**Hand-over note: home trainer, after the customer visit**

The customer sells fitness equipment to people in flats who want to cycle and row but have room for one machine. They want a recumbent exercise bike that is also a rowing machine and folds away. They plan on 20,000 a year.

**Users and loads**
- Riders up to 120 kg.
- Cycling: 600 N on one pedal, 500 N against the backrest.
- Rowing: 700 N pull on the bar, and the same from the feet.
- Riders steady themselves on the fixed handles with up to 300 N.

**Fit**
- Cycling: the seat adjusts over at least 300 mm, in steps of 30 mm or less. Pedals and everything on them stay 120 mm off the floor.
- Rowing: at least 850 mm of seat travel and 1,050 mm of bar travel.
- Pedals must be replaceable with ordinary bicycle ones (9/16-20 thread, left-handed on the left).

**Size and handling**
- In use: no more than 2,200 long, 600 wide and 1,100 mm high.
- Stored: no more than 1,200 long and 1,800 mm high.
- No more than 60 kg.
- One person changes it over, folds it and wheels it away, without tools.

**Resistance**
- Set by keys within the rider's reach, for both exercises.
- No mains lead. No brake part that wears out.

**Surroundings**
- Indoors, 5 to 40 °C, on floors that are often uneven.

**The maker**
A fitness-equipment factory with cutting, pressing, tube work, machining, welding, coating and assembly. Its regular suppliers cover plastics, rubber, castings, forgings, extrusions, springs, woodwork, textiles, electronics and standard machine parts.

**Design reasoning**

**What the loads come to**

A 120 kg rider weighs 1,177 N. I design the seat for 1,335 N, the backrest for 600 N and the foot plate for 800 N, so each has some margin over the brief. The pedal case is 600 N on a 165 mm crank, or 99 Nm.

Storage shapes the machine more than strength does. Seat travel of 850 mm plus a 200 mm roller base needs at least 1,050 mm of track, and the drive sits ahead of that. A fixed track can't store in 1,200 mm. A telescopic one would put a joint under the rollers, in the middle of the stroke. So the track is one rail that swings up.

**A rail that folds with its own leg**

The rail is hinged at the drive frame, 265 mm above the floor, and rises 7.7 degrees to the rear, so the seat tends to run back toward the feet. Its rear support leans 32.5 degrees, which puts the rear stabiliser under the end of the seat's travel. A leaning leg pushes its foot backward with tan 32.5° = 0.64 of the load it carries, too much to leave to friction on a smooth floor. I tie the foot to the front frame with a floor tube. Frame, rail, leg and floor tube then form a four-bar linkage that folds as one, with no loose leg.

A lobed knob locks the leg to a fin under the rail. To fold, the user pins the seat in its rearmost hole, unscrews the knob, draws a sprung pin and lifts. The pin drops into a second hole after 72 degrees, and the rail then stands at about 80 degrees. The four joints turn on 16 mm steel axles in nylon bushings.

The rail is a 6063-T6 extrusion, 110 mm wide, with a 34 mm high groove in each side. The grooves guide the rollers and their upper lips stop the seat lifting. Steel channels could do this, but would have to be joined straight over 1.3 m. With the rider at mid-span, 1,335 × 1,058 / 4 = 353 Nm over a section modulus of about 15,000 mm³ gives 24 MPa.

The seat has a 3 mm S355 carriage on four acetal rollers. A sprung pin locks it in any of 15 holes at 25 mm. The backrest drops over a 40 × 25 × 3 post and lifts off. A 600 N push 231 mm above the carriage gives 139 Nm, or about 57 MPa in the post.

**One flywheel for legs and arms**

Two drives would need two flywheels and two brakes. The flywheel here weighs about 5 kg, so a second one with its brake would use up nearly all the mass I have left. Both inputs therefore turn one belt pulley on the crank axis.

They mustn't turn each other: cranks that spun during rowing would sweep past the rider's legs, and pedalling would unwind the strap. One freewheel at the flywheel wouldn't prevent that. I use two CSK30 one-way bearings, one between crank shaft and pulley, one between strap drum and pulley. Each is rated 138 Nm, against 99 Nm from the pedal and 800 N × 0.1 m = 80 Nm from the strap.

The pulley is 260 mm across and the flywheel's belt seat 36 mm, so the flywheel turns about seven times as fast as the pulley. On the crank shaft itself it would store about a fiftieth of the energy. A full 1,200 mm pull takes 1,200 / 628 = 1.9 turns off the drum, and 1.6 of its 3.5 turns stay on. A bungee on a smaller spool winds the strap back.

The crank shaft is 42CrMo4, still to be specified as hardened and tempered. At the crank's seat its tapered square is about 15 mm across. The pedal acts 117 mm further out, so, with the tapped bore taken off the section, bending gives about 130 MPa and torsion about 145 MPa, together about 280 MPa, against a yield of about 750 MPa in that state. Fatigue at the crank's edge is yet to be worked out.

**A brake that doesn't touch**

A friction pad wears and a fan is loud in a flat, so I use eddy currents. An aluminium ring is shrunk 0.3 mm tight onto the cast-iron flywheel. Three magnets sit on a steel yoke that swings 8 degrees. Their gap goes from 2 mm to between about 11 and 16 mm, measured at the magnets' middles. A small worm-geared motor pulls the yoke away by cable, a spring returns it and a screw stops it short of the ring. The worm holds the setting without current, which suits four AA cells.

**Frame and foot plate**

Two hoops of 25 mm square tube stand 80 mm apart inside the shields. The drive stack, magnets included, takes about 77 mm of that. The left cross member is bolted on, because shaft, pulley and drum are pressed together on the bench and go in from that side.

The foot plate stands upright for rowing, held by a sprung pin, and swings down for cycling. It is one polypropylene moulding on a welded frame, with a webbing strap for each foot.

**Making 20,000 a year**

Tubes are sawn, drilled and welded in jigs. Each hoop has one bend radius, so it needs one tool. Brackets are stamped from 2 to 5 mm strip with inside bends of one thickness, then powder coated with their frames. At this volume moulds pay for the shields, covers, foot plate, rollers, pulley and drum; they ask for draft and even walls. Pulley and drum are glass-filled nylon moulded round knurled steel hubs, since the one-way bearings need steel seats. The cranks are forged, with draft on their bosses. The flywheel is sand cast with machining stock and then turned.

I buy bearings, belt, motor, sprung pins, knob, straps, magnets, display and fasteners.

**Order of assembly**

The frames are welded and coated first, then get their bushings and caps. Idler, yoke, flywheel, belt and motor go in, followed by the crank-shaft group, the left cross member and the pillow blocks. Rollers, bungee and wiring come before the shields close. The strap is then threaded, pinned and wound through the side openings, before discs, cranks and pedals cover them. Front stabiliser, foot plate, rear frame, support and rail follow. The seat slides on from the rear before the last bumpers and the end cap. Backrest, console and handles finish the machine.

**Check against the brief**

- *Rider of 120 kg, 500 N on the backrest, 700 N on the foot plate:* to be tested. The rail and back post have ample static margin (24 MPa of about 170, and 57 of 235), but not every welded joint has been worked out, nor fatigue at the post's foot; both must be before release.
- *Pedal push of 600 N and bar pull of 700 N:* within the one-way bearings' rating. The belt's pull, 99 / 0.13 = 762 N, must be checked for slip and strength; the complete drive is to be tested.
- *300 N on the handles:* about 20 MPa in the post for a level pull, and 70 MPa in the handlebar if one grip takes it all, where S235 yields at 235; bracket and welds to be tested.
- *Seat adjustment, 300 mm in steps of 30:* met, 350 mm in steps of 25.
- *Pedal clearance, 120 mm:* met with the strap as drawn. With a loose pedal hanging strap down, 403 − 165 − 93 leaves 145 mm. In its loosest holes the strap can hang up to 24 mm lower, which leaves only 121, so that setting must be measured or dropped.
- *Seat travel, 850 mm:* met, 949 mm between bumpers.
- *Bar travel, 1,050 mm:* met, 1,200 mm.
- *Pedal thread:* met, 9/16-20, left-handed on the left.
- *Size in use, 2,200 × 600 × 1,100 mm:* met, 1,970 × 510 × 960 mm. With the backrest left on and the seat right back it is about 2,010 long.
- *Stored size, 1,200 long and 1,800 high:* met, about 1,060 long and 1,620 high (265 + 1,376 sin 79.7°, plus the cap's edge).
- *Mass, 60 kg:* met, 54 kg.
- *One person, no tools:* the knob and sprung pins need none; lifting and wheeling effort is to be tested.
- *Resistance by keys, no mains, no wearing brake part:* met in layout, except the reach. From the rearmost cycling position the keys are about 1.1 m ahead of the backrest, beyond an arm's length, so they need a place nearer the seat. Drag range and cell life are to be tested.
- *Indoor use and uneven floors:* met in layout, still to be tested. Three levelling feet carry the rear frame and five the front frame, since five fixed feet can't all touch an uneven floor. All five can be set, because a hump under the middle pair calls for longer feet around it. Each screws out by up to 17 mm: its stud ends 35 mm above the floor, and its weld nut 18 mm. The cushion boards are interior plywood, which rules out damp places. For 5 to 40 °C the open point is the brake ring: it stays tight up to about 120 °C, but its braking heat isn't known yet and needs a sum.

Two weak spots remain. The rollers see up to about 65 MPa of contact pressure, an estimate, so I want a long parked-load test for flat spots. If any stay, the rollers need a harder material. The transport wheels hang 8 mm above the floor, and the machine must tip about 8 degrees before they carry it. At 54 kg, that will be felt. Wheels at 27 mm would take about 26 degrees, and a folded machine 1,620 mm high can get away from one person at such an angle. Each millimetre that the front pair of feet is screwed out adds nearly a degree, so the instructions keep that pair as short as the floor allows. Fully out, it makes about 24 degrees, so the wheel brackets must become adjustable in height too.

design.py (build123d, millimetres) builds the pieces and their assembly, and ends with product, the parts list, where each made piece names the folder of its shop programs. Part 1 of 3:

FILE: design.py
"""Folding recumbent bike and rower. x runs forward, y to the rider's left."""
from functools import cache
from math import acos, asin, atan2, cos, degrees, pi, radians, sin, tan

from build123d import *


# Stock tubes: width, height, corner radius, wall
OVAL, SQUARE, LEG_BOX = (80, 40, 20, 1.5), (25, 25, 3, 1.5), (25, 40, 4, 1.5)
STUB_BOX, FOOT_POST_BOX, BACK_POST_BOX = (50, 40, 4, 2), (50, 25, 3, 1.5), (40, 25, 5, 3)
BOSS, SLEEVE, HINGE, SPACER, LINER = (50, 50, 25, 2), (16, 16, 8, 2), (20, 20, 10, 1.8), (13, 13, 6.5, 1.4), (13, 13, 6.5, 2)
HANDLE, LOOP, ROW, GRIP = (32, 32, 16, 1.5), (30, 30, 15, 1.5), (25, 25, 12.5, 1.5), (33, 33, 16.5, 4.5)
PLATE, SHEET, WALL, PILOT, GAP = 4, 3, 2.5, 3.3, 0.4  # steel, plastic wall, hole for 4.2 screws, room beside a bracket
SQUEEZE, LAND, ROLLER_SEAT = 0.8, 2.8, 26 - 0.08  # oversize of soft plugs and its length; bored seat of a bearing 6000 in plastic
NUT = {4: (7, 3.2, 5), 6: (10, 5.2, 7), 8: (13, 6.8, 9.2), 10: (16, 8.4, 11.4)}  # across flats, hexagon, overall

# On the floor
TUBE_Z, WHEELBASE, STABILISER_L, FOOT_Y = 38, 1755, 504, 228
MIDDLE_X, MIDDLE_Y, CENTRE_FOOT_X, BASE_FOOT_X = 1305, 131, 950, 1085
SADDLE_X, SADDLE_W, SADDLE_SCREW_Y, SLEEVE_X = 44, 154, 63, -43
WHEEL_D, WHEEL_W, WHEEL_CHEEK, WHEEL_Y, WHEEL_REACH = 60, 32, 19, 218, 35
CLIP_X, CLIP_L, CLIP_SCREWS, HANGER_X, HANGER_PITCH = 800, 50, (-15, 15), 253, 126

# Folding linkage
RAIL_PIVOT, SLOPE, FOLD = (1263, 0, 265), 7.7, 72
TOP_PIVOT = (-1058, 0, -52)  # along the rail
LOW_PIVOT, FLOOR_PIVOT = Vector(40, 0, 92), Vector(1010, 0, TUBE_Z)
AXLE_D, AXLE_HOLE, AXLE_L, RAIL_AXLE_L, FLANGE, PLAY = 16, 16.3, 108, 74, 3, 0.5
CLEVIS_REACH, CLEVIS_R, FIN_T, LEG_Y = 49, 28, 5, 25.5
END_THREAD, END_DRILL = 17, 21  # M8 in the ends of axles and shaft
PIN_R, LOCK_R, LOCK_SLEEVE, LOCK_FACE, LOCK_STUD, LOCK_TRAVEL = 70, 111, (-34, -21), -8, 38, 10.5
PLUNGER_BOSS_D, PLUNGER_BOSS_L, PLUNGER_REACH, PLUNGER_STROKE = 24, 30, 26, 20

# Rail, from its pivot
RAIL_ENDS, RAIL_W, RAIL_H, CROWN, RAIL_WALL, LIP, WEB_Y = (-1326, -40), 110, 42, 10, 3, 4, 41
COLLAR_X, COLLAR_L, CAP_X, CAP_L, BUMPERS, BUMPER_D = -76, 54, -1306, 70, (-88, -1293), 22
PIN_HOLES = [-283 - 25 * i for i in range(15)]
FRONT_SCREWS = [(x, y) for x in (-95, -235) for y in (20, -20)]
REAR_SCREWS = [(x, y) for x in (48, -48) for y in (24, -24)]
TRIM_SCREW_IN, TRIM_SCREW_Y = 11, 16
PLATE_RIVETS, RIVET_D, RIVET_HEAD = [(0, 24), (0, -24)], 4.9, 9.4  # keep the nut plate in place inside the rail

# Seat, from the middle of its carriage
SEAT_X, CARRIAGE_W, CARRIAGE_Z, CARRIAGE_ENDS = -778, 120, 75, (-160, 143)
ROLLER_X, ROLLER_D, ROLLER_W = 100, 33.6, 14.5  # in the grooves of the rail
LOOP_X, LOOP_Y, LOOP_Z, LOOP_R = 123, 209, 53, 50
CUSHION_X, BOARD_T, VINYL, WRAP, BAND_W, T_NUT_D = 29, 12, 1, 16, 96, 7.5
BACK_X, BACK_LEAN, BACK_POST_L, BACK_START, BACK_FRAME_TOP, HAT_T, HAT_DEPTH = -120, 27.5, 170, 42, 348, 2.5, BACK_POST_BOX[1] + 1
SEAT_SCREWS = [(x, y) for x in (-90, 70) for y in (38, -38)]
BACK_SCREWS = [(x, y) for x in (69, 296) for y in (51, -51)]
SEAT_COVER_X, SEAT_COVER_SCREW, RIB_T, RIB_X = -42.4, -2, 5, (-2.5, -23.5)

# Foot plate, from its axle
FOOT_AXLE, FOOT_LEAN, FOOT_TUBE_Y, FOOT_TUBE_L, FOOT_CROSS, SOLE_T = Vector(1108, 0, 95), 30, 98.5, 270, 120, 2.5
PAD = [(-8, 80, 40), (-8, 194, 45), (264, 194, 25), (306, 80, 18)]
BRIDGE, PAD_Y, STRAP_X, STRAP_SPAN, STRAP_SCREW_Y, WEBBING = (56, 155), 137, 118, 52, 20, 1.5
TREAD = [14 + 11.5 * i for i in range(7)] + [152 + 11.5 * i for i in range(11)]

# Drive
CRANK_AXIS, HOOP_LEAN, HOOP_R, HOOP_Y, HOOP_LEGS, INSIDE = (1630, 0, 403), 30, 195, 52.5, (545, 320), 40
TIE_X, TIE_ENDS, BLOCK_H, BLOCK_BASE, BLOCK_SCREW_X = -204, (-440, -240), 28, 9, 40
TAB_L, TAB_SCREW_Z = 60, 15
BUNGEE_Y, BUNGEE_REACH, BUNGEE_ANCHOR, TOP_PLATE_T, GROMMET_D = -22, 35, (-75, -28), 8, 26
LOW_ROLLER_X, HIGH_ROLLER_X, REAR_ROLLER_Z = 1325, -39, -420  # the bungee's rollers on base tube, top plate and tie plate
CRANK_L, CRANK_ANGLE, CRANK_Y, CRANK_BOSS_L, CRANK_OFFSET, EYE_L = 165, 5, 85, 28, 48, 14
SHAFT_D, SHAFT_END, FIT, COLLAR_STEPS = 20, 101, 0.02, ((35, 41), (26, HOOP_Y - 6))  # diameter and end of each step
SQUARE_AF, SQUARE_TAPER, SQUARE_L, RUN_OUT = 14, 2, 20, 6  # the cranks wedge on tapered squares, 2 degrees a side as in ISO 6695
CLUTCH, FREEWHEEL_Y, CLUTCH_FIT = (30, 62, 16), 22, 0.025  # both one-way bearings are CSK30 (bore, outside, width), on seats n6 and N6, which their C5 play allows for
PULLEY_HUB_D, PULLEY_HUB_ENDS, DRUM_HUB_D, DRUM_HUB_ENDS, BUSH_D, BUSH_L = 80, (14, 38), 70, (-15, 8), 23, 15
PEDAL_THREAD, PEDAL_PITCH, PEDAL_Y, PEDAL_W, PEG_X = 14.29, 1.27, 62, 96, 16.5  # 9/16-20 pedal thread
RECESS_D, RECESS_DEPTH, SPINDLE_AF, SPINDLE_TIP, PEDAL_BORE, PEDAL_HUB_END = 22, 10, 17, -13, 16, 29.5
STRAP_ROWS = [12 * k for k in range(-2, 3)]  # a pedal strap's five settings
PULLEY_R, BELT_Y, BELT_W, BELT_T = 130, 26, 14, 3
DRUM_R, SPOOL_R, SENSOR_R, SENSOR_X, STROKE, STRAP_PIN_R, STRAP_PIN_D = 100, 40, 72, 67, 1200, 93, 5
FLY_AXIS, FLY_R, RING_R, FLY_RIM, FLY_HUB_R, FLY_HALF = (1475, 0, 195), 116, 120, (-14, 14), 18, 38
FLY_BORE, FLY_AXLE_D, FLY_AXLE_END, FLY_THREAD_L = 26 - 0.01, 10 - 0.01, 57, 15  # bearings 6000
RING_BORE, RING_SHOULDER = 2 * FLY_R - 0.3, 2  # the ring is shrunk on against a shoulder, and stays tight up to 120 C
BELT_GROOVES = [BELT_Y + 2.34 * (i - 2.5) for i in range(6)]  # section PJ, ISO 9982
IDLER, IDLER_R, IDLER_SLOT = (37, 19), 15, (38, 130)  # the slot, by length and angle, takes up 30 of belt
YOKE_R, YOKE_T, YOKE_W, YOKE_TAIL, YOKE_LEG = 127, 6, 30, 6, 62
YOKE_Y, YOKE_PIVOT_ANGLE, YOKE_SWING, SPRING_Z, CABLE_Z, STOP_Z = 0, -56, 8, 22, 40, 54
SPRING_L, SHELF_Z, MOTOR_X, MOTOR_Y, MOTOR_SCREW_X, WINCH_R, WINCH_TURN = 45, -5, 232, 22, 34, 12, 100
POST_FOOT, POST_LEAN, POST_L, POST_MITRE, STRAP_ROLLER, GUIDE_W = (1687, 0, 600), 30, 208, 32, (-122, 19), 27

# Shields, from the crank axis
SHIELD_SIDE = [(-488, -403), (150, -403), (165, -263, 150), (240, -33, 60), (200, 110, 400), (125, 250, 40), (-135, 209, 190)]
PANEL = [(-429, -420), (270, -420), (270, 215), (-106.5, 155, 170)]
SHIELD_W, PANEL_Y, SHIELD_T, SHIELD_DRAFT, SHIELD_FLOOR, OPENING_R = 82, 80, 3, 3, -363, 162
FLARE = [(0, -60, 186, -301), (60, -48, 181, -305), (105, 22, 172, -318), (128, 62, 160, -336)]  # y, rear, front, top
OUTLET, OUTLET_D, OUTLET_BORE, COVER_SCREW, COVER_SCREW_Y = (1526, 0, 644), 44, 32, (0, 68), 36.7

# Handles and console
HANDLE_PATH, HANDLE_R, HANDLE_Z, HANDLE_BOLTS = [(-178, 214, 196), (-200, 214, -6), (0, 115, 0)], 55, 148, [(8, -25), (8, 10)]
ROW_AT, ROW_L, GRIP_L, ROW_HOOK = (1430, 0, OUTLET[2]), 350, 120, 27.9
CONSOLE_H, CONSOLE_SCREW_Z, CONSOLE_SCREWS = 43, 26, [(x, y) for x in (108, -108) for y in (46, -46)]
MOUNT_X, MOUNT_SCREWS, MOUNT_TABS = -48, [(x, y) for x in (58, -58) for y in (10, -10)], [(-26, -17), (4, -17)]
DISPLAY_X, DISPLAY_Z, WINDOW, DISPLAY_SCREWS = 53, 32, (52, 79), [(x, y) for x in (32.5, -32.5) for y in (44, -44)]
# Circuit board and cells
PCB_X, PCB_Z, PCB_SIZE, PCB_SCREWS = -40, 31, (70, 90), [(x, y) for x in (30, -30) for y in (40, -40)]
BATTERY_X, BATTERY_Z, WIRE_SLOT = 62, 16.2, (22, 10, 5)  # the slot passes an 8-way JST PH plug
DOOR_SCREWS, INSERT_D, INSERT_L = [(0, 40), (0, -40)], 4, 6  # M3 screws in brass heat-set inserts hold the battery door

X, Y, Z, WORLD = Vector(1, 0, 0), Vector(0, 1, 0), Vector(0, 0, 1), Location()
RAIL = Pos(RAIL_PIVOT) * Rot(0, SLOPE, 0)
FIN = RAIL * Pos(TOP_PIVOT)
LEG_LINE = FIN.position - LOW_PIVOT
LEG = Pos(FIN.position) * Rot(0, degrees(atan2(LEG_LINE.X, LEG_LINE.Z)), 0)
SEAT = RAIL * Pos(SEAT_X, 0, 0)
BACK = SEAT * Pos(BACK_X, 0, CARRIAGE_Z) * Rot(0, -BACK_LEAN, 0)
SEAT_PAD = SEAT * Pos(CUSHION_X, 0, CARRIAGE_Z)
BACK_PAD = BACK * Pos(0, 0, BACK_START) * Rot(0, -90, 0) * Rot(180, 0, 0)
FOOT = Pos(FOOT_AXLE) * Rot(0, FOOT_LEAN, 0)
SOLE = FOOT * Pos(-SQUARE[0] / 2 - SOLE_T, 0, 0) * Rot(0, -90, 0)
HOOP = Pos(CRANK_AXIS) * Rot(0, HOOP_LEAN, 0)
SHIELD = Pos(CRANK_AXIS) * Rot(90, 0, 0)
FLY = Pos(FLY_AXIS)
POST = Pos(POST_FOOT) * Rot(0, -POST_LEAN, 0)
MOUNT = POST * Pos(0, 0, POST_L) * Rot(0, -POST_MITRE, 0)
CONSOLE = MOUNT * Pos(-MOUNT_X, 0, SHEET)


def polar(r, angle):
    return r * cos(radians(angle)), r * sin(radians(angle))


def spot(frame, *point):
    return (frame * Pos(*point)).position


def within(frame, point):
    return spot(frame.inverse(), *point)


def leg_angle(fold):
    """How far the support is turned from square to the rail."""
    line = FLOOR_PIVOT - spot(RAIL * Rot(0, fold, 0), *TOP_PIVOT)
    corner = acos((LEG_LINE.length**2 + line.length**2 - (FLOOR_PIVOT - LOW_PIVOT).length**2) / (2 * LEG_LINE.length * line.length))
    return degrees(atan2(line.Z, line.X) - corner) + SLOPE + fold + 90


def on_fin(x, z, fold=0):
    return tuple(Vector(x, z).rotate(Axis.Z, leg_angle(fold)))[:2]


BOSS_L, RAIL_BOSS_L = (length - 2 * (PLATE + PLAY + FLANGE) for length in (AXLE_L, RAIL_AXLE_L))
TOP_BOSS = (FIN_T / 2 + PLAY + FLANGE, AXLE_L / 2 - FLANGE)
FOOT_AXLE_L = 2 * FOOT_TUBE_Y + SQUARE[0]
FOOT_PIN = ((SQUARE[0] + PLUNGER_BOSS_D) / 2, FOOT_CROSS)
STOP_PIN = on_fin(LEG_BOX[1] / 2 + 5, -73, FOLD)
YOKE_PIVOT = polar(YOKE_R + YOKE_T + SPACER[2], YOKE_PIVOT_ANGLE)
HOOP_SCREWS = [(-HOOP_R, -119), (-HOOP_R, -440), polar(HOOP_R, 82)]
MEMBER_Z = -BLOCK_H - SQUARE[0] / 2
TAB_SCREWS = [(x, MEMBER_Z + z) for x in (HOOP_R, -HOOP_R) for z in (TAB_SCREW_Z, -TAB_SCREW_Z)]
SIDE_SCREW = (98, -140)
SHIELD_SCREWS = [(*tuple(within(SHIELD, spot(frame, x, 0, z)))[:2], y) for frame, y, places in
                 ((HOOP, HOOP_Y + SQUARE[0] / 2, HOOP_SCREWS), (FLY, INSIDE + SHEET, [SIDE_SCREW])) for x, z in places]


# Sketches and features that many pieces share
def outline(*corners):
    """A polygon; a third number rounds that corner."""
    with BuildSketch() as s:
        Polygon(*[c[:2] for c in corners], align=None)
        for x, y, *r in corners:
            if r:
                fillet(s.vertices().sort_by_distance((x, y, 0))[0], r[0])
    return inset(s.sketch, 0)


def rounded(w, h, r=0, x=0, y=0):
    """A rectangle, slot or circle about (x, y)."""
    with BuildSketch() as s, Locations((x, y)):
        if w == h == 2 * r:
            Circle(r)
        elif min(w, h) == 2 * r:
            SlotOverall(max(w, h), 2 * r, rotation=90 * (h > w))
        else:
            RectangleRounded(w, h, r) if r else Rectangle(w, h)
    return s.sketch


def inset(sketch, by):
    with BuildSketch() as s:
        add(sketch)
        if by:
            offset(amount=-by, kind=Kind.INTERSECTION)
    return s.sketch


def hollow(section):
    w, h, r, wall = section
    return rounded(w, h, r) - rounded(w - 2 * wall, h - 2 * wall, r - wall)


def strip(points, radius, t):
    """The section of a bent strip, about its middle line."""
    with BuildSketch() as s:
        for side in (Side.LEFT, Side.RIGHT):
            with BuildLine(mode=Mode.PRIVATE) as line:
                FilletPolyline(*points, radius=radius)
                offset(amount=t / 2, side=side)
            make_face(line.edges())
    return s.sketch


def drafted(sketch, z0, z1, taper=0, edge=0):
    """The sketch from z0 to z1, narrowing toward z1, where its edge is rounded."""
    with BuildPart() as p:
        extrude(sketch, abs(z1 - z0), taper=taper)
        if edge:
            fillet(max(p.faces(), key=lambda f: abs(f.center().Z)).edges(), edge)
        if (p.part.center().Z > 0) != (z1 > z0):
            mirror(about=Plane.XY, mode=Mode.REPLACE)
    return Pos(0, 0, z0) * p.part


def across(sketch, y0, y1):
    """A side view (x, z), from y0 to y1."""
    with BuildPart() as p:
        add(Rot(90, 0, 0) * drafted(sketch, -y1, -y0))
    return p.part


def turned(*profile):
    with BuildPart() as p:
        revolve(Plane.XZ * outline(*profile), Axis.Z)
    return p.part


def ring(bore, d, z0, z1):
    return turned((bore / 2, z0), (d / 2, z0), (d / 2, z1), (bore / 2, z1))


def cut(*solids):
    add(solids, mode=Mode.SUBTRACT)


def holes(d, axis, places, depth=1500):
    """Holes along an axis, reaching depth to either side of each place."""
    cut(*[Solid.make_cylinder(d / 2, 2 * depth, Plane(Vector(p) - axis * depth, z_dir=axis)) for p in places])


def side_holes(d, places):
    holes(d, Y, [(x, 0, z) for x, z in places])


def screw_boss(d, pilot, z0, z1):
    """A cored boss that stands on z0 and ends at z1."""
    lean = abs(z1 - z0) * tan(radians(0.6))
    return turned((pilot / 2, z0), (d / 2 + lean, z0), (d / 2, z1), (pilot / 2, z1))


def tube(section, start, end):
    """A stock tube along x."""
    with BuildPart() as p:
        extrude(Plane.YZ.offset(start) * hollow(section), end - start)
    return p.part


def cross_tube(section, length):
    with BuildPart() as p:
        extrude(Plane.XZ * hollow(section), length / 2, both=True)
    return p.part


def bent_tube(section, points, radius):
    with BuildPart() as p:
        with BuildLine() as path:
            FilletPolyline(*points, radius=radius)
        sweep(Plane(points[0], z_dir=Vector(points[1]) - Vector(points[0])) * hollow(section), path.line)
    return p.part


def channel(width, t, x0, x1, cheek):
    """A bent U: its web lies on z = 0 from x0 to x1, its cheeks rise from the bends at z = 2 t."""
    with BuildPart() as p:
        extrude(Plane.YZ.offset(x0) * (rounded(width, 6 * t, 2 * t, y=3 * t) - rounded(width - 2 * t, 4 * t, t, y=3 * t)), x1 - x0)
        split(bisect_by=Plane.XY.offset(2 * t), keep=Keep.BOTTOM)
        add([across(cheek, y, y + t) for y in (-width / 2, width / 2 - t)])
    return p.part


def clevis(width, t, r, reach, hole):
    with BuildPart() as p:
        add(channel(width, t, -r, r, outline((-r, 2 * t), (r, 2 * t), (r, reach), (-r, reach)) + rounded(2 * r, 2 * r, r, y=reach).intersect(rounded(2 * r, r, y=reach + r / 2))))
        side_holes(hole, [(0, reach)])
    return p.part


def plug(w, h, r, wall, head, depth=14):
    """Closes a tube's end at z = 0: a head, and a soft hollow shank that the tube squeezes."""
    with BuildPart() as p:
        shank = rounded(w - 2 * wall + SQUEEZE, h - 2 * wall + SQUEEZE, r - wall + SQUEEZE / 2)
        add([drafted(rounded(head, head - w + h, head / 2 - w / 2 + r), 0, 3, 3, 1.5), drafted(shank, 0, -LAND), drafted(shank, -LAND, -depth, 2.5)])
        cut(drafted(inset(shank, WALL), -depth, 0, 1))
    return p.part


# Stabilisers
def make_stabiliser():  # front and rear alike
    with BuildPart() as p:
        add(cross_tube(OVAL, STABILISER_L))
        holes(SLEEVE[0], X, [(0, y, 0) for y in (SADDLE_SCREW_Y, -SADDLE_SCREW_Y)])
        holes(9, Z, [(0, y, -OVAL[2]) for y in (FOOT_Y, -FOOT_Y)], 5)
    return p.part


def make_stabiliser_sleeve():  # keeps the screws from crushing the tube
    return tube(SLEEVE, SLEEVE_X, OVAL[0] / 2)


def make_stabiliser_cap():
    return plug(*OVAL, OVAL[0])


def make_saddle():
    with BuildPart() as p:
        x, z = SADDLE_X - PLATE / 2, OVAL[2] + PLATE / 2
        add(across(strip([(-20, z), (x, z), (x, -24)], 1.5 * PLATE, PLATE), -SADDLE_W / 2, SADDLE_W / 2))
        holes(11, X, [(0, y, 0) for y in (SADDLE_SCREW_Y, -SADDLE_SCREW_Y)])
    return p.part


def make_wheel_bracket():
    return clevis(2 * WHEEL_CHEEK, 2, 17, WHEEL_REACH, 10.2)


def make_wheel():  # turns on its bolt, whose lock nut is only run up
    with BuildPart() as p:
        r, h = WHEEL_D / 2, WHEEL_W / 2
        add(turned((5.15, 0), (r, 0), (r - 0.4, h - 1, 2), (r - 3.2, h - 1), (r - 3.5, 1.5), (8.3, 1.5), (8, h), (5.35, h)))
        mirror(about=Plane.XY)
    return p.part


# Front frame
def make_base_tube():
    with BuildPart() as p:
        add(tube(OVAL, FLOOR_PIVOT.X + CLEVIS_REACH - MIDDLE_X, WHEELBASE - SADDLE_X - MIDDLE_X))
        holes(9, Z, [(BASE_FOOT_X - MIDDLE_X, 0, -OVAL[2])], 5)
    return p.part


def make_middle_stabiliser():
    with BuildPart() as p:
        add(tube(OVAL, 27, MIDDLE_Y))
        holes(OVAL[1], Y, [(OVAL[2], 0, 0)])
        holes(9, Z, [(MIDDLE_Y - 24, 0, -OVAL[2])], 5)
    return p.part


def make_floor_clevis():
    return clevis(AXLE_L, PLATE, CLEVIS_R, CLEVIS_REACH, AXLE_HOLE)


def make_foot_post():
    with BuildPart() as p:
        add(tube(FOOT_POST_BOX, TUBE_Z + OVAL[2] - FOOT_AXLE.Z, -4))
        side_holes(HINGE[0], [(0, 0)])
    return p.part


def make_foot_hinge():
    return cross_tube(HINGE, 2 * FOOT_TUBE_Y - SQUARE[0] - 2 * PLAY)


def make_hoop():  # the frame inside the shields
    with BuildPart() as p:
        with BuildLine(Plane.XZ) as path:
            Line((-HOOP_R, -HOOP_LEGS[0]), (-HOOP_R, 0))
            CenterArc((0, 0), HOOP_R, 180, -180)
            Line((HOOP_R, 0), (HOOP_R, -HOOP_LEGS[1]))
        sweep(Pos(-HOOP_R, 0, -HOOP_LEGS[0]) * hollow(SQUARE), path.line)
        side_holes(PILOT, HOOP_SCREWS)
    return p.part


def make_left_hoop():
    with BuildPart() as p:
        add(make_hoop())
        side_holes(LINER[0], TAB_SCREWS)
    return p.part


def make_cross_member(half=HOOP_R - SQUARE[0] / 2):
    with BuildPart() as p:
        add(tube(SQUARE, -half, half))
        holes(LINER[0], Z, [(x, 0) for x in (BLOCK_SCREW_X, -BLOCK_SCREW_X)])
        holes(PILOT, Z, [(x, 0, SQUARE[0] / 2) for x in (SENSOR_X, -SENSOR_X)], 5)
    return p.part


def make_block_frame():  # the left cross member unbolts, so that flywheel and crank shaft go in complete
    return make_cross_member(HOOP_R - SQUARE[0] / 2 - 2)


def make_block_tab():
    with BuildPart() as p:
        extrude(rounded(TAB_L, 2 * TAB_SCREW_Z + 24, 4, 12 - TAB_L / 2), PLATE)
        holes(9, Z, [(0, TAB_SCREW_Z), (0, -TAB_SCREW_Z)])
    return p.part


def make_block_sleeve():  # keeps the screws from crushing the tubes
    return cross_tube(LINER, SQUARE[0])


def make_bungee_bracket():
    return clevis(GUIDE_W + 8, 2, 17, BUNGEE_REACH, 10.2)


def make_tie_plate():
    return drafted(rounded(TIE_ENDS[1] - TIE_ENDS[0], 2 * INSIDE, 3), 0, PLATE)

def make_rail_stub():
    with BuildPart() as p:
        add(tube(STUB_BOX, 15, 90))
        split(bisect_by=Plane(Pos(RAIL_PIVOT).inverse() * HOOP * Pos(TIE_X, 0, 0) * Rot(0, 90, 0)), keep=Keep.BOTTOM)
        side_holes(BOSS[0], [(0, 0)])
    return p.part

def make_rail_boss():
    return cross_tube(BOSS, RAIL_BOSS_L)


def make_latch_strut():  # holds the foot plate up
    with BuildPart() as p:
        r, reach = PLUNGER_BOSS_D / 2, TIE_X - within(HOOP, spot(FOOT, FOOT_PIN[0], 0, FOOT_PIN[1])).X
        add(across(outline((-r, -r, 3), (reach, -r), (reach, r), (-r, r, 3)), -PLATE / 2, PLATE / 2))
        side_holes(12, [(0, 0)])
    return p.part


def make_side_plate():  # carries flywheel, idler and brake
    with BuildPart() as p:
        add(across(outline((-40, -167, 4), (115, -167, 4), (115, -80, 40), (142, 68, 12), (-20, 34, 15)), -SHEET / 2, SHEET / 2))
        cut(across(Pos(IDLER) * Rot(0, 0, IDLER_SLOT[1]) * rounded(IDLER_SLOT[0], 10.5, 5.25), -SHEET, SHEET), across(rounded(70, 60, 20, 35, -70), -SHEET, SHEET))
        cut(across(rounded(70.3, 10.3, 5.15, -30), -SHEET, SHEET))  # the axle slides in square to the belt's pull
        side_holes(10.3, [YOKE_PIVOT])
        side_holes(6.4, [(YOKE_R - 3, STOP_Z)])
        side_holes(4.5, [SIDE_SCREW])
    return p.part


def make_motor_bracket():
    with BuildPart() as p:
        x, z = YOKE_R + YOKE_T + SPRING_L + SHEET / 2, SHELF_Z - SHEET / 2
        add(across(strip([(x, SPRING_Z + 9), (x, z), (x + 110, z)], 1.5 * SHEET, SHEET), -INSIDE, INSIDE))
        holes(6.6, X, [(0, YOKE_Y, SPRING_Z)])
        holes(6.6, Z, [(MOTOR_X + x, MOTOR_Y) for x in (MOTOR_SCREW_X, -MOTOR_SCREW_X)])
    return p.part


def make_top_plate():
    with BuildPart() as p:
        extrude(rounded(140, 2 * INSIDE, 0, -17), TOP_PLATE_T / 2, both=True)
        holes(GROMMET_D, Z, [(0, 0)])
        holes(8, Z, [BUNGEE_ANCHOR])
    return p.part


def make_roller_lug():
    with BuildPart() as p:
        x, z = STRAP_ROLLER
        add(across(outline((x + 36, 0), (x + 66, 0), (x + 20, z + 13, 15), (x - 13, z + 13, 12), (x - 13, z - 12, 11)), -SHEET / 2, SHEET / 2))
        side_holes(10.2, [STRAP_ROLLER])
    return p.part


def make_post():
    with BuildPart() as p:
        add(Rot(0, 0, 90) * Rot(0, -90, 0) * tube(OVAL, -40, POST_L + 40))
        split(bisect_by=Plane(Rot(0, POST_LEAN, 0)))
        split(bisect_by=Plane(POST.inverse() * MOUNT).offset(-SHEET), keep=Keep.BOTTOM)
        side_holes(LINER[0], [(x, HANDLE_Z + z) for x, z in HANDLE_BOLTS])
        holes(PILOT, Y, [(COVER_SCREW[0], 0, COVER_SCREW[1]), *[within(POST, spot(MOUNT, x, 0, z)) for x, z in MOUNT_TABS]])
    return p.part


def make_post_sleeve():  # keeps the handlebar's bolts from crushing the post
    return cross_tube(LINER, OVAL[1] + GAP)


# Rear frame and support
def make_floor_tube():
    with BuildPart() as p:
        add(tube(OVAL, SADDLE_X, FLOOR_PIVOT.X - 15))
        side_holes(BOSS[0], [(FLOOR_PIVOT.X, 0)])
        holes(PILOT, Z, [(CLIP_X + x, 0, OVAL[2]) for x in CLIP_SCREWS], 5)
        holes(9, Z, [(x, 0, OVAL[2]) for x in (HANGER_X, HANGER_X + HANGER_PITCH)], 5)
        holes(9, Z, [(CENTRE_FOOT_X, 0, -OVAL[2])], 5)
    return p.part


def make_long_boss():
    return cross_tube(BOSS, BOSS_L)


def make_top_boss():
    return cross_tube(BOSS, TOP_BOSS[1] - TOP_BOSS[0])


def make_lug():
    with BuildPart() as p:
        x, z = SADDLE_X - LOW_PIVOT.X, TUBE_Z + OVAL[2] + PLATE - LOW_PIVOT.Z
        add(across(outline((-44, z), (x, z, 2 * PLATE), (x, z - 13), (x + 8, z - 13), (33, 25, 24), (-15, 25, 24)), -PLATE / 2, PLATE / 2))
        side_holes(AXLE_HOLE, [(0, 0)])
    return p.part


def make_leg(pin_hole):
    with BuildPart() as p:
        add(tube(LEG_BOX, 15, LEG_LINE.length - 15))
        side_holes(BOSS[0], [(0, 0), (LEG_LINE.length, 0)])
        side_holes(pin_hole, [(PIN_R, 0)])
    return p.part


def make_left_leg():
    return make_leg(PLUNGER_BOSS_D)


def make_right_leg():
    return make_leg(SLEEVE[0])


def make_pin_sleeve():
    return cross_tube(SLEEVE, PLUNGER_BOSS_L)


def make_plunger_boss():
    return ring(16, PLUNGER_BOSS_D, 0, PLUNGER_BOSS_L)  # M16 x 1.5


def make_lock_plate():
    with BuildPart() as p:
        extrude(rounded(30, 2 * LEG_Y - LEG_BOX[0], 2), PLATE)
        holes(11, Z, [(0, 0)])
    return p.part


def make_bushing(depth=14, tight=0.08):  # its flange is shut in between boss and cheek
    with BuildPart() as p:
        r, bore = BOSS[2] - BOSS[3] + tight / 2, AXLE_D / 2 + 0.15
        add(turned((bore, FLANGE), (BOSS[2] - 0.2, FLANGE), (BOSS[2], 0), (r, 0), (r, -LAND), (r - 0.2, -depth), (r - 2.2, -depth), (r - 2.45, 0),
                   (bore + 2.45, 0), (bore + 2.2, -depth), (bore + depth / 90, -depth), (bore, 0)))
        with PolarLocations(0, 6):
            add(drafted(rounded(12.4, 2, 0, 15.6), 0, 2 - depth, 1))
    return p.part


def make_thin_bushing():  # a thrust washer beside the fin, centred by its short shank
    return make_bushing(5, -0.4)


def tapped_end(z):
    return (4, z), (4, z - END_THREAD), (3.4, z - END_THREAD), (3.4, z - END_DRILL), (0, z - END_DRILL - 2)


def make_axle(length=AXLE_L):
    with BuildPart() as p:
        r, h = AXLE_D / 2, length / 2
        add(turned((0, 0), (r, 0), (r, h - 0.5), (r - 0.5, h), *tapped_end(h)))
        mirror(about=Plane.XY)
    return p.part


def make_rail_axle():
    return make_axle(RAIL_AXLE_L)


def make_foot_axle():
    return make_axle(FOOT_AXLE_L)


def make_storage_clip(drilled=True):
    """Along z. Its walls pinch the row bar, which lies on two ribs and snaps in past the lips."""
    wall, lip = ROW[2] - 0.3, ROW[2] - 1.5
    half = [(16.5, 0), (16.5, SHEET), (15, SHEET + 2), (15, 45), (13, 45), (wall, 33), (lip, 28.5), (lip, 27.5), (wall, 25), (wall, SHEET + 1), (wall - 1, SHEET),
            (7.5, SHEET), (7.5, 9), (5.5, 9), (5.5, SHEET)]
    with BuildPart() as p:
        add(drafted(outline(*half, *[(-x, y) for x, y in half[::-1]]), 0, CLIP_L / 2, 0.6))
        mirror(about=Plane.XY)
        extrude(Plane.YZ * rounded(92, CLIP_L + 1, 10), 20, both=True, mode=Mode.INTERSECT)
        if drilled:
            holes(4.5, Y, [(0, 0, z) for z in CLIP_SCREWS])
    return p.part


# Rail
def crowned(w, h, crown, r):
    with BuildSketch() as s:
        with BuildLine():
            Polyline((-w / 2, h / 2), (-w / 2, -h / 2), (w / 2, -h / 2), (w / 2, h / 2))
            ThreePointArc((w / 2, h / 2), (0, h / 2 + crown), (-w / 2, h / 2))
        make_face()
        fillet(s.vertices(), r)
    return s.sketch


def rail_section():
    with BuildSketch() as s:
        add(crowned(RAIL_W, RAIL_H, CROWN, 1))
        add(inset(crowned(RAIL_W, RAIL_H, CROWN, 4), RAIL_WALL) & rounded(2 * (WEB_Y - RAIL_WALL), 80), mode=Mode.SUBTRACT)
        add([rounded(40, RAIL_H - 2 * LIP, 0.5, y) for y in (WEB_Y + 20, -WEB_Y - 20)], mode=Mode.SUBTRACT)
    return s.sketch


def make_rail(countersunk=True):
    with BuildPart() as p:
        extrude(Plane.YZ.offset(RAIL_ENDS[0]) * rail_section(), RAIL_ENDS[1] - RAIL_ENDS[0])
        holes(11.5, Y, [(x, -WEB_Y, 0) for x in PIN_HOLES], 5)
        side_holes(9, [(x, 0) for x in BUMPERS])
        holes(9, Z, [(x, y, -RAIL_H / 2) for x, y in FRONT_SCREWS + [(TOP_PIVOT[0] + x, y) for x, y in REAR_SCREWS]], 5)
        holes(PILOT, Z, [(x, y, -RAIL_H / 2) for x in (COLLAR_X + TRIM_SCREW_IN, CAP_X - TRIM_SCREW_IN) for y in (TRIM_SCREW_Y, -TRIM_SCREW_Y)], 5)
        if countersunk:
            cut(*[Pos(TOP_PIVOT[0] + x, y, -RAIL_H / 2) * blind_rivet(0) for x, y in PLATE_RIVETS])
    return p.part


def trim_section(wall):
    return inset(crowned(RAIL_W + 0.8, RAIL_H + 0.8, CROWN, 1), -wall)


def make_rail_collar(drilled=True):
    with BuildPart() as p:
        add(drafted(trim_section(WALL + 0.5), 0, COLLAR_L, 0.6))
        cut(drafted(trim_section(0.2), 0, COLLAR_L, 0.6))
        if drilled:
            holes(4.5, Y, [(x, -RAIL_H / 2, TRIM_SCREW_IN) for x in (TRIM_SCREW_Y, -TRIM_SCREW_Y)], 6)
    return p.part


def make_rail_cap(drilled=True):
    with BuildPart() as p:
        for wall, mode in ((WALL, Mode.ADD), (0, Mode.SUBTRACT)):
            end = inset(crowned(82, 38, 6, 3), -wall)
            loft([trim_section(wall), Pos(0, 0, CAP_X - RAIL_ENDS[0] + 1) * inset(trim_section(wall), 0.25), Pos(0, 0, CAP_L - WALL + wall) * end], ruled=True, mode=mode)
        if drilled:
            holes(4.5, Y, [(x, -RAIL_H / 2, TRIM_SCREW_IN) for x in (TRIM_SCREW_Y, -TRIM_SCREW_Y)], 6)
    return p.part


def make_pivot_bracket():  # lies inside the rail
    with BuildPart() as p:
        z, end = RAIL_H / 2 - RAIL_WALL, FRONT_SCREWS[-1][0] - 20
        cheek = outline((end, 2 * PLATE), (-16, 2 * PLATE), (-4, 2, 8), (17, 2, 14), (17, 2 * z, 16), (end, 2 * z, 4))
        add(channel(RAIL_AXLE_L, PLATE, end, -32, cheek))
        side_holes(AXLE_HOLE, [(0, z)])
        side_holes(14, [(BUMPERS[0], z + 1.5)])  # clears the bumpers' rivet nuts
        holes(7, Z, [(COLLAR_X + TRIM_SCREW_IN, y) for y in (TRIM_SCREW_Y, -TRIM_SCREW_Y)])
        holes(9, Z, FRONT_SCREWS)
    return p.part


def make_rail_plate():  # one lies under the rail
    with BuildPart() as p:
        extrude(rounded(126, 72, 6), PLATE)
        holes(9, Z, REAR_SCREWS)
        holes(RIVET_D, Z, PLATE_RIVETS[:1])
        cut(drafted(rounded(RIVET_D, RIVET_D + 1, RIVET_D / 2, *PLATE_RIVETS[1]), 0, PLATE))  # a slot takes up the scatter of the pitch
    return p.part


def make_fin():
    with BuildPart() as p:
        top, tail = -TOP_PIVOT[2] - RAIL_H / 2 - PLATE, SLEEVE[2] - LOCK_R
        corners = [(-50, top), on_fin(LOCK_SLEEVE[0] + 1, tail), on_fin(LOCK_FACE, tail), (*on_fin(LOCK_FACE, -86), 3), (*polar(94, 275), 60), (*polar(94, 320), 60), (93, 2, 15), (60, top)]
        add(across(outline(*corners), -FIN_T / 2, FIN_T / 2))
        side_holes(AXLE_HOLE, [(0, 0)])
        side_holes(12, [on_fin(0, -PIN_R, fold) for fold in (0, FOLD)])
        side_holes(10, [STOP_PIN])
    return p.part


def make_stop_pin():
    return across(rounded(10, 10, 5), -LEG_Y - LEG_BOX[0] / 2, LEG_Y + LEG_BOX[0] / 2)


def make_lock_sleeve():
    return tube(SLEEVE, *LOCK_SLEEVE)


# Seat
def make_carriage():
    with BuildPart() as p:
        (rear, front), low = CARRIAGE_ENDS, CARRIAGE_Z + 22
        cheek = outline((rear, 2 * SHEET), (front, 2 * SHEET), (front, 40, 10), (116, 70, 10), (116, low, 10), (-116, low, 10), (-116, 70, 10), (-141, 34, 10))
        add(channel(CARRIAGE_W, SHEET, rear, front, cheek))
        side_holes(10.2, [(x, CARRIAGE_Z - ROLLER_Z) for x in (ROLLER_X, -ROLLER_X)])
        side_holes(12, [(0, CARRIAGE_Z)])
        side_holes(5, [(x, CARRIAGE_Z - LOOP_Z) for x in (LOOP_X, -LOOP_X)])  # vents
        holes(6.6, Z, [(CUSHION_X + x, y) for x, y in SEAT_SCREWS])
    return p.part


ROLLER_Z = ROLLER_D / 2 + LIP - RAIL_H / 2
LOOP_PATH = [(-LOOP_X, CARRIAGE_W / 2, 0), (-LOOP_X, LOOP_Y, 0), (LOOP_X, LOOP_Y, 0), (LOOP_X, CARRIAGE_W / 2, 0)]


def make_carriage_rib():  # leads the back post's moment into the cheeks
    with BuildPart() as p:
        y = CARRIAGE_W / 2 - SHEET
        extrude(outline((0, 5 - y), (0, y - 5), (-5, y), (-36, y, 3), (-36, -y, 3), (-5, -y)), RIB_T / 2, both=True)
    return p.part


def make_seat_handle():
    return bent_tube(LOOP, LOOP_PATH, LOOP_R)


def make_back_post():
    with BuildPart() as p:
        add(tube(BACK_POST_BOX, -10, BACK_POST_L))
        split(bisect_by=Plane(Pos(0, 0, -HAT_DEPTH / 2) * Rot(0, 90 + BACK_LEAN, 0)))
    return p.part


def make_back_post_cap():  # its nose leads the backrest on
    w, h, r, wall = BACK_POST_BOX
    with BuildPart() as p:
        add(plug(*BACK_POST_BOX, w))
        loft([Pos(0, 0, 1) * rounded(w - 1, h - 1, r), Pos(0, 0, 13) * rounded(w - 12, h - 12, r)])
        cut(drafted(rounded(w - 13, h - 13, 1), -1, 8, 12))
    return p.part


def make_cover_tab():
    with BuildPart() as p:
        extrude(rounded(32, 30, 3, 6), SHEET)
        holes(4.5, Z, [(0, 0)])
    return p.part


def seat_cover_body(wall=0):
    return drafted(rounded(112 - 2 * wall, 131 - 2 * wall, 8 - wall, 31), 0, -SEAT_COVER_X - 3.5 - wall, 1, 5 - wall)


def make_seat_cover():
    with BuildPart() as p:
        add(seat_cover_body())
        cut(seat_cover_body(WALL), drafted(rounded(20, 150, 0, -22), -1, 40, 1), drafted(rounded(24, 150, 0, -12), -1, 26, 1))
        cut(Pos(70, 0, 0) * Rot(0, 90, 0) * drafted(outline((1, -42), (1, 42), (-HAT_DEPTH - 1, 26), (-HAT_DEPTH - 1, -26)), 0, 30))
        holes(4.5, Z, [(SEAT_COVER_SCREW, 0)])
    return p.part


def roller_seat(z, bored):
    """From a roller's face at z to the shoulder of its bearing; it is moulded small, with draft."""
    r = ROLLER_SEAT / 2
    return (r - 0.2 * (not bored), z), (r - 0.3 * (not bored), z - 8), (12.4, z - 8)


def make_seat_roller(bored=True):
    r = ROLLER_D / 2
    return turned(*roller_seat(0, bored), (12.6, -ROLLER_W), (r, -ROLLER_W, 1), (r, 0, 1))


SEAT_SHAPE = (((-136, -163, 62), (136, -156, 62), (136, 156, 62), (-136, 163, 62)), 49, 34)  # outline, height, edge
BACK_SHAPE = (((0, -146, 36), (170, -176, 420), (378, -112, 58), (378, 112, 58), (170, 176, 420), (0, 146, 36)), 44, 24)


@cache
def pad(shape, under):
    """The upholstered form, so far under its skin; a sewn band stands proud along its middle."""
    corners, height, edge = shape
    with BuildPart() as p:
        add(drafted(inset(outline(*corners), under), under, height - under, 1.5, edge - under))
        rear, front, lean = corners[0][0], max(c[0] for c in corners), height * tan(radians(1.5))
        loft([Plane.XZ.offset(side * (BAND_W / 2 + y)) * outline((rear - g, under), (front + g, under), (front + g - lean, height + g, edge + g), (rear - g + lean, height + g, edge + g))
              for side, y, rise in ((1, 1, -0.3), (1, -1, 1.5), (-1, -1, 1.5), (-1, 1, -0.3)) for g in [rise - under]], ruled=True)
    return p.part


def board_outline(shape):
    return inset(outline(*shape[0]), VINYL + 0.3)


def make_board(shape, screws):
    with BuildPart() as p:
        add([drafted(board_outline(shape), VINYL, BOARD_T), drafted(inset(board_outline(shape), WRAP), 0, VINYL)])
        holes(T_NUT_D, Z, screws)
    return p.part


def make_foam(shape, screws):
    with BuildPart() as p:
        add(Pos(0, 0, -VINYL) * pad(shape, VINYL))
        split(bisect_by=Plane.XY.offset(BOARD_T))
        cut(*[drafted(rounded(24, 24, 12, x, y), BOARD_T, BOARD_T + 3, 10) for x, y in screws])
    return p.part


def make_vinyl(shape):
    with BuildPart() as p:
        add(pad(shape, 0))
        cut(pad(shape, VINYL), drafted(inset(board_outline(shape), WRAP - 1), -1, VINYL))
    return p.part


def make_seat_board():
    return make_board(SEAT_SHAPE, SEAT_SCREWS)


def make_seat_foam():
    return make_foam(SEAT_SHAPE, SEAT_SCREWS)


def make_seat_vinyl():
    return make_vinyl(SEAT_SHAPE)


def make_back_board():
    return make_board(BACK_SHAPE, BACK_SCREWS)


def make_back_foam():
    return make_foam(BACK_SHAPE, BACK_SCREWS)


def make_back_vinyl():
    return make_vinyl(BACK_SHAPE)


def make_back_frame():
    """With the board, the hat section forms a socket that drops over the back post."""
    with BuildPart() as p:
        half = [(-HAT_T / 2, 63), (-HAT_T / 2, 35), (-HAT_DEPTH - HAT_T / 2, 19)]
        add(drafted(strip(half + [(x, -y) for x, y in half[::-1]], 1.5 * HAT_T, HAT_T), (HAT_DEPTH + HAT_T) * tan(radians(BACK_LEAN)), BACK_FRAME_TOP))
        holes(6.6, X, [(0, y, BACK_START + z) for z, y in BACK_SCREWS])
        for z in (125, 125 + HANGER_PITCH):  # keyholes that hang it on the floor tube
            extrude(Plane.YZ * (rounded(13, 13, 6.5, y=z) + rounded(7, 34, 3.5, y=z + 14)), -40, mode=Mode.SUBTRACT)
    return p.part


# Foot plate
def make_foot_tube():
    with BuildPart() as p:
        add(tube(SQUARE, -16, FOOT_TUBE_L))
        side_holes(AXLE_HOLE, [(0, 0)])
    return p.part


def make_foot_cross_tube():
    return tube(SQUARE, SQUARE[0] / 2 - FOOT_TUBE_Y, FOOT_TUBE_Y - SQUARE[0] / 2)


def make_foot_tube_cap():
    return plug(*SQUARE, SQUARE[0])


def make_sole_plate():  # under the foot plate
    with BuildPart() as p:
        extrude(inset(outline(*PAD), 4.5), SOLE_T / 2, both=True)
        holes(6.6, Z, [(STRAP_X, PAD_Y + y) for y in (STRAP_SCREW_Y, -STRAP_SCREW_Y)])
    return p.part

def make_foot_plate():
    half = [(BRIDGE[0], 80, 20), *PAD, (BRIDGE[1], 80, 15)]
    rim = outline(*half, *[(x, -y, r) for x, y, r in half[::-1]])
    with BuildPart() as heel:
        add(drafted(outline(*PAD), 0, 30, 1))
        cut(drafted(inset(outline(*PAD), 3), 30, 0, 1))
        add(across(outline((-20, 0), (42, 0), (22, 28, 12), (-20, 28)), 0, 200), mode=Mode.INTERSECT)
    with BuildPart() as p:
        add(drafted(rim, 0, -18, 1))
        cut(drafted(inset(rim, 2.6), -18, 0, 1), drafted(rounded(50, 246, 0, -3), -19, -2, 2), drafted(rounded(70, 2 * FOOT_TUBE_Y, 0, 20), -19, -2, 2))
        add([drafted(rim, 0, SHEET, 1), heel.part, heel.part.mirror(Plane.XZ)])
        for side in (1, -1):
            ends = [(x, min(178, 80 + 2.7 * (288 - x))) for x in TREAD]
            cut(*[drafted(rounded(5, y - 100, 2.5, x, side * (y + 100) / 2), 0, SHEET) for x, y in ends])
            holes(6.6, Z, [(STRAP_X, side * PAD_Y + y) for y in (STRAP_SCREW_Y, -STRAP_SCREW_Y)])
    return p.part


# Cranks and pedals
def half_square(y):
    """Half the width of the shaft's square, so far from the middle."""
    return SQUARE_AF / 2 + (SHAFT_END - y) * tan(radians(SQUARE_TAPER))


def shaft_flat():
    """What the cutter takes off one side of a square; it runs out in a radius."""
    root = SHAFT_END - SQUARE_L - RUN_OUT
    return outline((half_square(SHAFT_END + 8), SHAFT_END + 8), (half_square(root), root, RUN_OUT), (SHAFT_D, root), (SHAFT_D, SHAFT_END + 8))


def make_crank_shaft():
    """Its collar is the freewheel's shoulder, and bears on the left pillow block."""
    with BuildPart() as p:
        r, seat, end = (SHAFT_D - FIT) / 2, (CLUTCH[0] + CLUTCH_FIT) / 2, FREEWHEEL_Y + CLUTCH[2]
        add(turned((0, 0), (r, 0), (r, SHAFT_END - 0.5), (r - 0.5, SHAFT_END), *tapped_end(SHAFT_END)))
        with PolarLocations(0, 4):
            cut(across(shaft_flat(), -SHAFT_D, SHAFT_D))
        mirror(about=Plane.XY)
        add(turned((0, FREEWHEEL_Y), (seat - 0.5, FREEWHEEL_Y), (seat, FREEWHEEL_Y + 0.5), (seat, end), (0, end)))
        add([ring(0, d, end, to) for d, to in COLLAR_STEPS])
    return p.part


SOCKET_AF = 2 * half_square(CRANK_Y) - 0.03  # as its screw draws it on
CRANK_LINE = [(0, CRANK_BOSS_L / 2), (18, CRANK_BOSS_L / 2), (CRANK_L - 16, CRANK_OFFSET), (CRANK_L, CRANK_OFFSET)]


def make_crank(machined=True):  # forging draft on the bosses
    with BuildPart() as p:
        loft([Plane.YZ.offset(x) * rounded(w, 13, 6.4, y=z) for (x, z), w in zip(CRANK_LINE, (24, 24, 19, 19))], ruled=True)
        for (x, z), r, h in ((CRANK_LINE[0], 17, CRANK_BOSS_L / 2), (CRANK_LINE[-1], 14, EYE_L / 2)):
            add(Pos(x, 0, z) * turned((0, -h), (r - h / 10, -h, 2), (r, 0), (r - h / 10, h, 2), (0, h)))
        if machined:
            cut(drafted(rounded(SOCKET_AF, SOCKET_AF), 0, CRANK_BOSS_L, SQUARE_TAPER))
            holes(RECESS_D, Z, [(0, 0, CRANK_BOSS_L)], RECESS_DEPTH)
            holes(PEDAL_THREAD, Z, [(CRANK_L, 0)])  # left-handed in the left crank
    return p.part


def make_crank_cap():
    return plug(25, 25, 12.5, 1.5, 25, 5.9)


SPINDLE_D, SPINDLE_NECK, SPINDLE_COLLAR, SPINDLE_GROOVE = 13.9, 13.5, PEDAL_Y - PEDAL_W / 2 - 1.3, PEDAL_Y + PEDAL_HUB_END + 1.3
SPINDLE_END, GROOVE_D, GROOVE_W = SPINDLE_GROOVE + 5, 12, 1.35  # for a clip DIN 6799


def make_pedal_spindle():
    with BuildPart() as p:
        r, neck, s, g = PEDAL_THREAD / 2, SPINDLE_NECK / 2, SPINDLE_D / 2, SPINDLE_GROOVE
        add(turned((0, SPINDLE_TIP), (r, SPINDLE_TIP), (r, -1.5), (neck, -1.5), (neck, 0), (8, 0), (8, SPINDLE_COLLAR), (s, SPINDLE_COLLAR, 0.8), (s, g), (GROOVE_D / 2, g),
                   (GROOVE_D / 2, g + GROOVE_W), (s, g + GROOVE_W), (s, SPINDLE_END), (0, SPINDLE_END)))
        add(hexagon(SPINDLE_AF, 0, SPINDLE_COLLAR))
    return p.part


def hexagon(af, z0, z1):
    return drafted(outline(*[polar(af / 2 / cos(pi / 6), 60 * k) for k in range(6)]), z0, z1)


def make_pedal(bored=True):
    """Its outer end, toward +y, is closed; the spindle's clip lies in a pocket behind it."""
    with BuildPart() as p:
        w = PEDAL_W / 2
        rim = outline(*[(sx * x, sy * y, 8) for sx, sy in ((1, 1), (-1, 1), (-1, -1), (1, -1)) for x, y in [(54, w - 20), (30, w)][::sx * sy]])
        add(drafted(rim, 0, 12, 1))
        cells = [rounded(14.6, 15.9, 0, 17.2 * (i - 2.5), 18.5 * (j - 2)) & inset(rim, 3) for i in range(6) for j in range(5)]
        cut(*[drafted(c, 12, 1.3, 1) for c in cells if c.area > 60], drafted(rounded(31.8, 15.9, 0, 0, 37), 12, 0, 1))
        mirror(about=Plane.XY)
        add(across(rounded(21, 21, 10.5), 1 - w, PEDAL_HUB_END))
        for side in (90, -90):
            add([Rot(side, 0, 0) * Pos(x, 0, w) * turned((0, -1), (2, -1), (2, 3.4), (2.7, 3.4), (1.7, 5.3), (0, 5.3)) for x in (PEG_X, -PEG_X)])
        if bored:
            holes(PEDAL_BORE, Y, [(0, -w, 0)], w + PEDAL_HUB_END)
    return p.part


STRAP_TAIL = STRAP_ROWS[0] - 10


def strap_arch(out):
    w = PEDAL_W / 2 + out
    return Rot(0, 0, 90) * across(outline((-w - 1, STRAP_TAIL), (w + 1, STRAP_TAIL), (w, 88 + out, w - 6), (-w, 88 + out, w - 6)), -22, 22)


def make_pedal_strap():
    """The inner leg straddles the spindle; the outer one hooks on by any of its rows of holes."""
    with BuildPart() as p:
        w = PEDAL_W / 2
        add(strap_arch(2.5))
        add([strap_arch(3.6) & drafted(rounded(4.5, 200, 0, x), 30, 100, 0.6) for x in (-15, -7.5, 0, 7.5, 15)])
        add(drafted(rounded(44, 200), STRAP_TAIL, 100, 0.6), mode=Mode.INTERSECT)
        cut(strap_arch(0), across(rounded(23, 70, 11.5, y=-23) + rounded(50, 30, y=-25), -2 * w, 0))
        holes(4.1, Y, [(x, y, z) for x in (PEG_X, -PEG_X) for y, z in [(-w, 0)] + [(w, z) for z in STRAP_ROWS]], 10)
    return p.part


# Pulley, drum and brake
def make_pulley_hub():
    """The freewheel drives it from the shaft, the clutch on its journal from the drum. Its rim is knurled for the pulley."""
    (a, b), r, h, bore = PULLEY_HUB_ENDS, PULLEY_HUB_D / 2, CLUTCH[2] / 2, BUSH_D / 2
    seat, journal = (CLUTCH[1] - CLUTCH_FIT) / 2, (CLUTCH[0] + CLUTCH_FIT) / 2
    return turned((bore, -h), (journal - 0.5, -h), (journal, 0.5 - h), (journal, h), (18, h), (18, a), (r, a), (r, b), (seat + 0.5, b), (seat, b - 0.5), (seat, FREEWHEEL_Y),
                  (29, FREEWHEEL_Y), (29, FREEWHEEL_Y - 2), (bore, FREEWHEEL_Y - 2))


def make_drum_hub():
    """Its rim is knurled for the drum."""
    (a, b), r, seat = DRUM_HUB_ENDS, DRUM_HUB_D / 2, (CLUTCH[1] - CLUTCH_FIT) / 2
    return turned((29, a), (r, a), (r, b), (seat + 0.5, b), (seat, b - 0.5), (seat, b - CLUTCH[2]), (29, b - CLUTCH[2]))


def magnet_seat(z0, z1):
    """Holds a 10 x 3 magnet flush with z1."""
    floor = z1 + (3 if z1 < z0 else -3)
    return turned((4, z0), (7, z0), (6.8, z1), (5.15, z1), (5.05, floor), *[(4.15, floor)] * (floor != z0))


def make_pulley():
    with BuildPart() as p:
        r = PULLEY_R
        add(turned((0, 0), (r, 0), (r - 0.15, 11), (r - 3.3, 11), (r - 3.5, 1.75), (0, 1.75)))
        add(drafted(rounded(*[PULLEY_HUB_D + 7] * 2, PULLEY_HUB_D / 2 + 3.5), 0, 11, 0.6))
        with PolarLocations(0, 12, 15):
            add(drafted(rounded(r - 20, 2.4, 0, r / 2 + 8), 0, 9, 0.6))
        mirror(about=Plane.XY)
        with PolarLocations(SENSOR_R, 2):
            add(magnet_seat(0, 12))
        holes(PULLEY_HUB_D, Z, [(0, 0)])
    return p.part


DRUM_FLANGES = 13.5, -12.5, -35.5
# A slot for the strap's sewn loop, which a pin holds inside the rim, and a hole for the bungee's knot
ANCHORS = Pos(DRUM_R - 1.5, 0, 0) * Box(5, 4, 20.6), Pos(1.5 - SPOOL_R, 0, -27) * Rot(0, 90, 0) * Cylinder(3.5, 5)


def make_drum(pierced=True, drilled=True):
    with BuildPart() as p:
        r, s, hub, (a, b, c) = DRUM_R, SPOOL_R, DRUM_HUB_D / 2, DRUM_FLANGES
        add(turned((hub, 7), (hub + 2.8, 7), (hub + 3.1, b + 1.5), (r - 3.3, b + 1.5), (r - 2.8, a), (r + 8, a), (r + 8, a - 2.3), (r, a - 2.5), (r, b + 1.7), (r + 8, b + 1.5),
                   (r + 8, b - 1), (s, b - 2), (s, c + 3.3), (85, c + 2.5), (85, c), (s - 2.8, c), (s - 3.1, b - 1.5), (hub, b - 1.5)))
        with PolarLocations(0, 8, 22.5):
            add(drafted(rounded(r - hub - 3, 2, 0, (r + hub) / 2), b + 1, 3, 0.6))
        with PolarLocations(SENSOR_R, 3):
            add(magnet_seat(c, c - 3))
        if pierced:
            cut(*ANCHORS)
        if drilled:
            holes(STRAP_PIN_D, Z, [(STRAP_PIN_R, 0)])
    return p.part


def make_guide_roller(bored=True):
    """The web in its bore centres the spacer for the bolt."""
    with BuildPart() as p:
        h, r = GUIDE_W / 2, SPACER[2] + 0.3
        add(turned(*roller_seat(h, bored), (12.3, 1.3), (r + 0.1, 1.3), (r, 0), (16, 0), (16, h - 2.7), (21, h - 2.4), (21, h)))
        mirror(about=Plane.XY)
    return p.part


def make_roller_spacer():
    return cross_tube(SPACER, GUIDE_W - 16)


def make_flywheel(machined=True):
    with BuildPart() as p:
        (a, b), h = FLY_RIM, FLY_HALF
        m, stock = (a + b) / 2, 0 if machined else 2
        c, lip = b + RING_SHOULDER, FLY_R + RING_SHOULDER
        rim = [(FLY_R - 0.5, a), (FLY_R, a + 2), (FLY_R, b), (lip, b), (lip, c)] if machined else [(lip + 2, a), (lip + 2.6, m), (lip + 2, c)]
        hub = [(FLY_HUB_R, b + 2), (FLY_HUB_R, h)] if machined else [(20.2, h + stock)]
        add(turned((0, -h - stock), (20.2, -h - stock), (21.4, m - 4, 5), (93, m - 4, 5), (94.5, a, 2), *rim, (94.5, c, 2), (93, m + 4, 5), (21.4, m + 4, 5), *[(21, b + 2)] * machined, *hub, (0, h + stock)))
        if machined:
            holes(24, Z, [(0, 0)])
            holes(FLY_BORE, Z, [(0, 0, h), (0, 0, -h)], 8)
            cut(*[turned((FLY_HUB_R + 0.1, z - 0.9), (FLY_HUB_R - 1.8, z - 0.2), (FLY_HUB_R - 1.8, z + 0.2), (FLY_HUB_R + 0.1, z + 0.9)) for z in BELT_GROOVES])
    return p.part


def make_eddy_ring():
    return ring(RING_BORE, 2 * RING_R, *FLY_RIM)


def make_flywheel_axle():
    """The nuts clamp side plates, washers and inner rings against its shoulders."""
    with BuildPart() as p:
        r, h = FLY_AXLE_D / 2, FLY_AXLE_END
        add(turned((0, 0), (SPACER[2], 0), (SPACER[2], FLY_HALF - 8), (r, FLY_HALF - 8), (r, h - 1), (r - 1, h), (0, h)))
        mirror(about=Plane.XY)
    return p.part
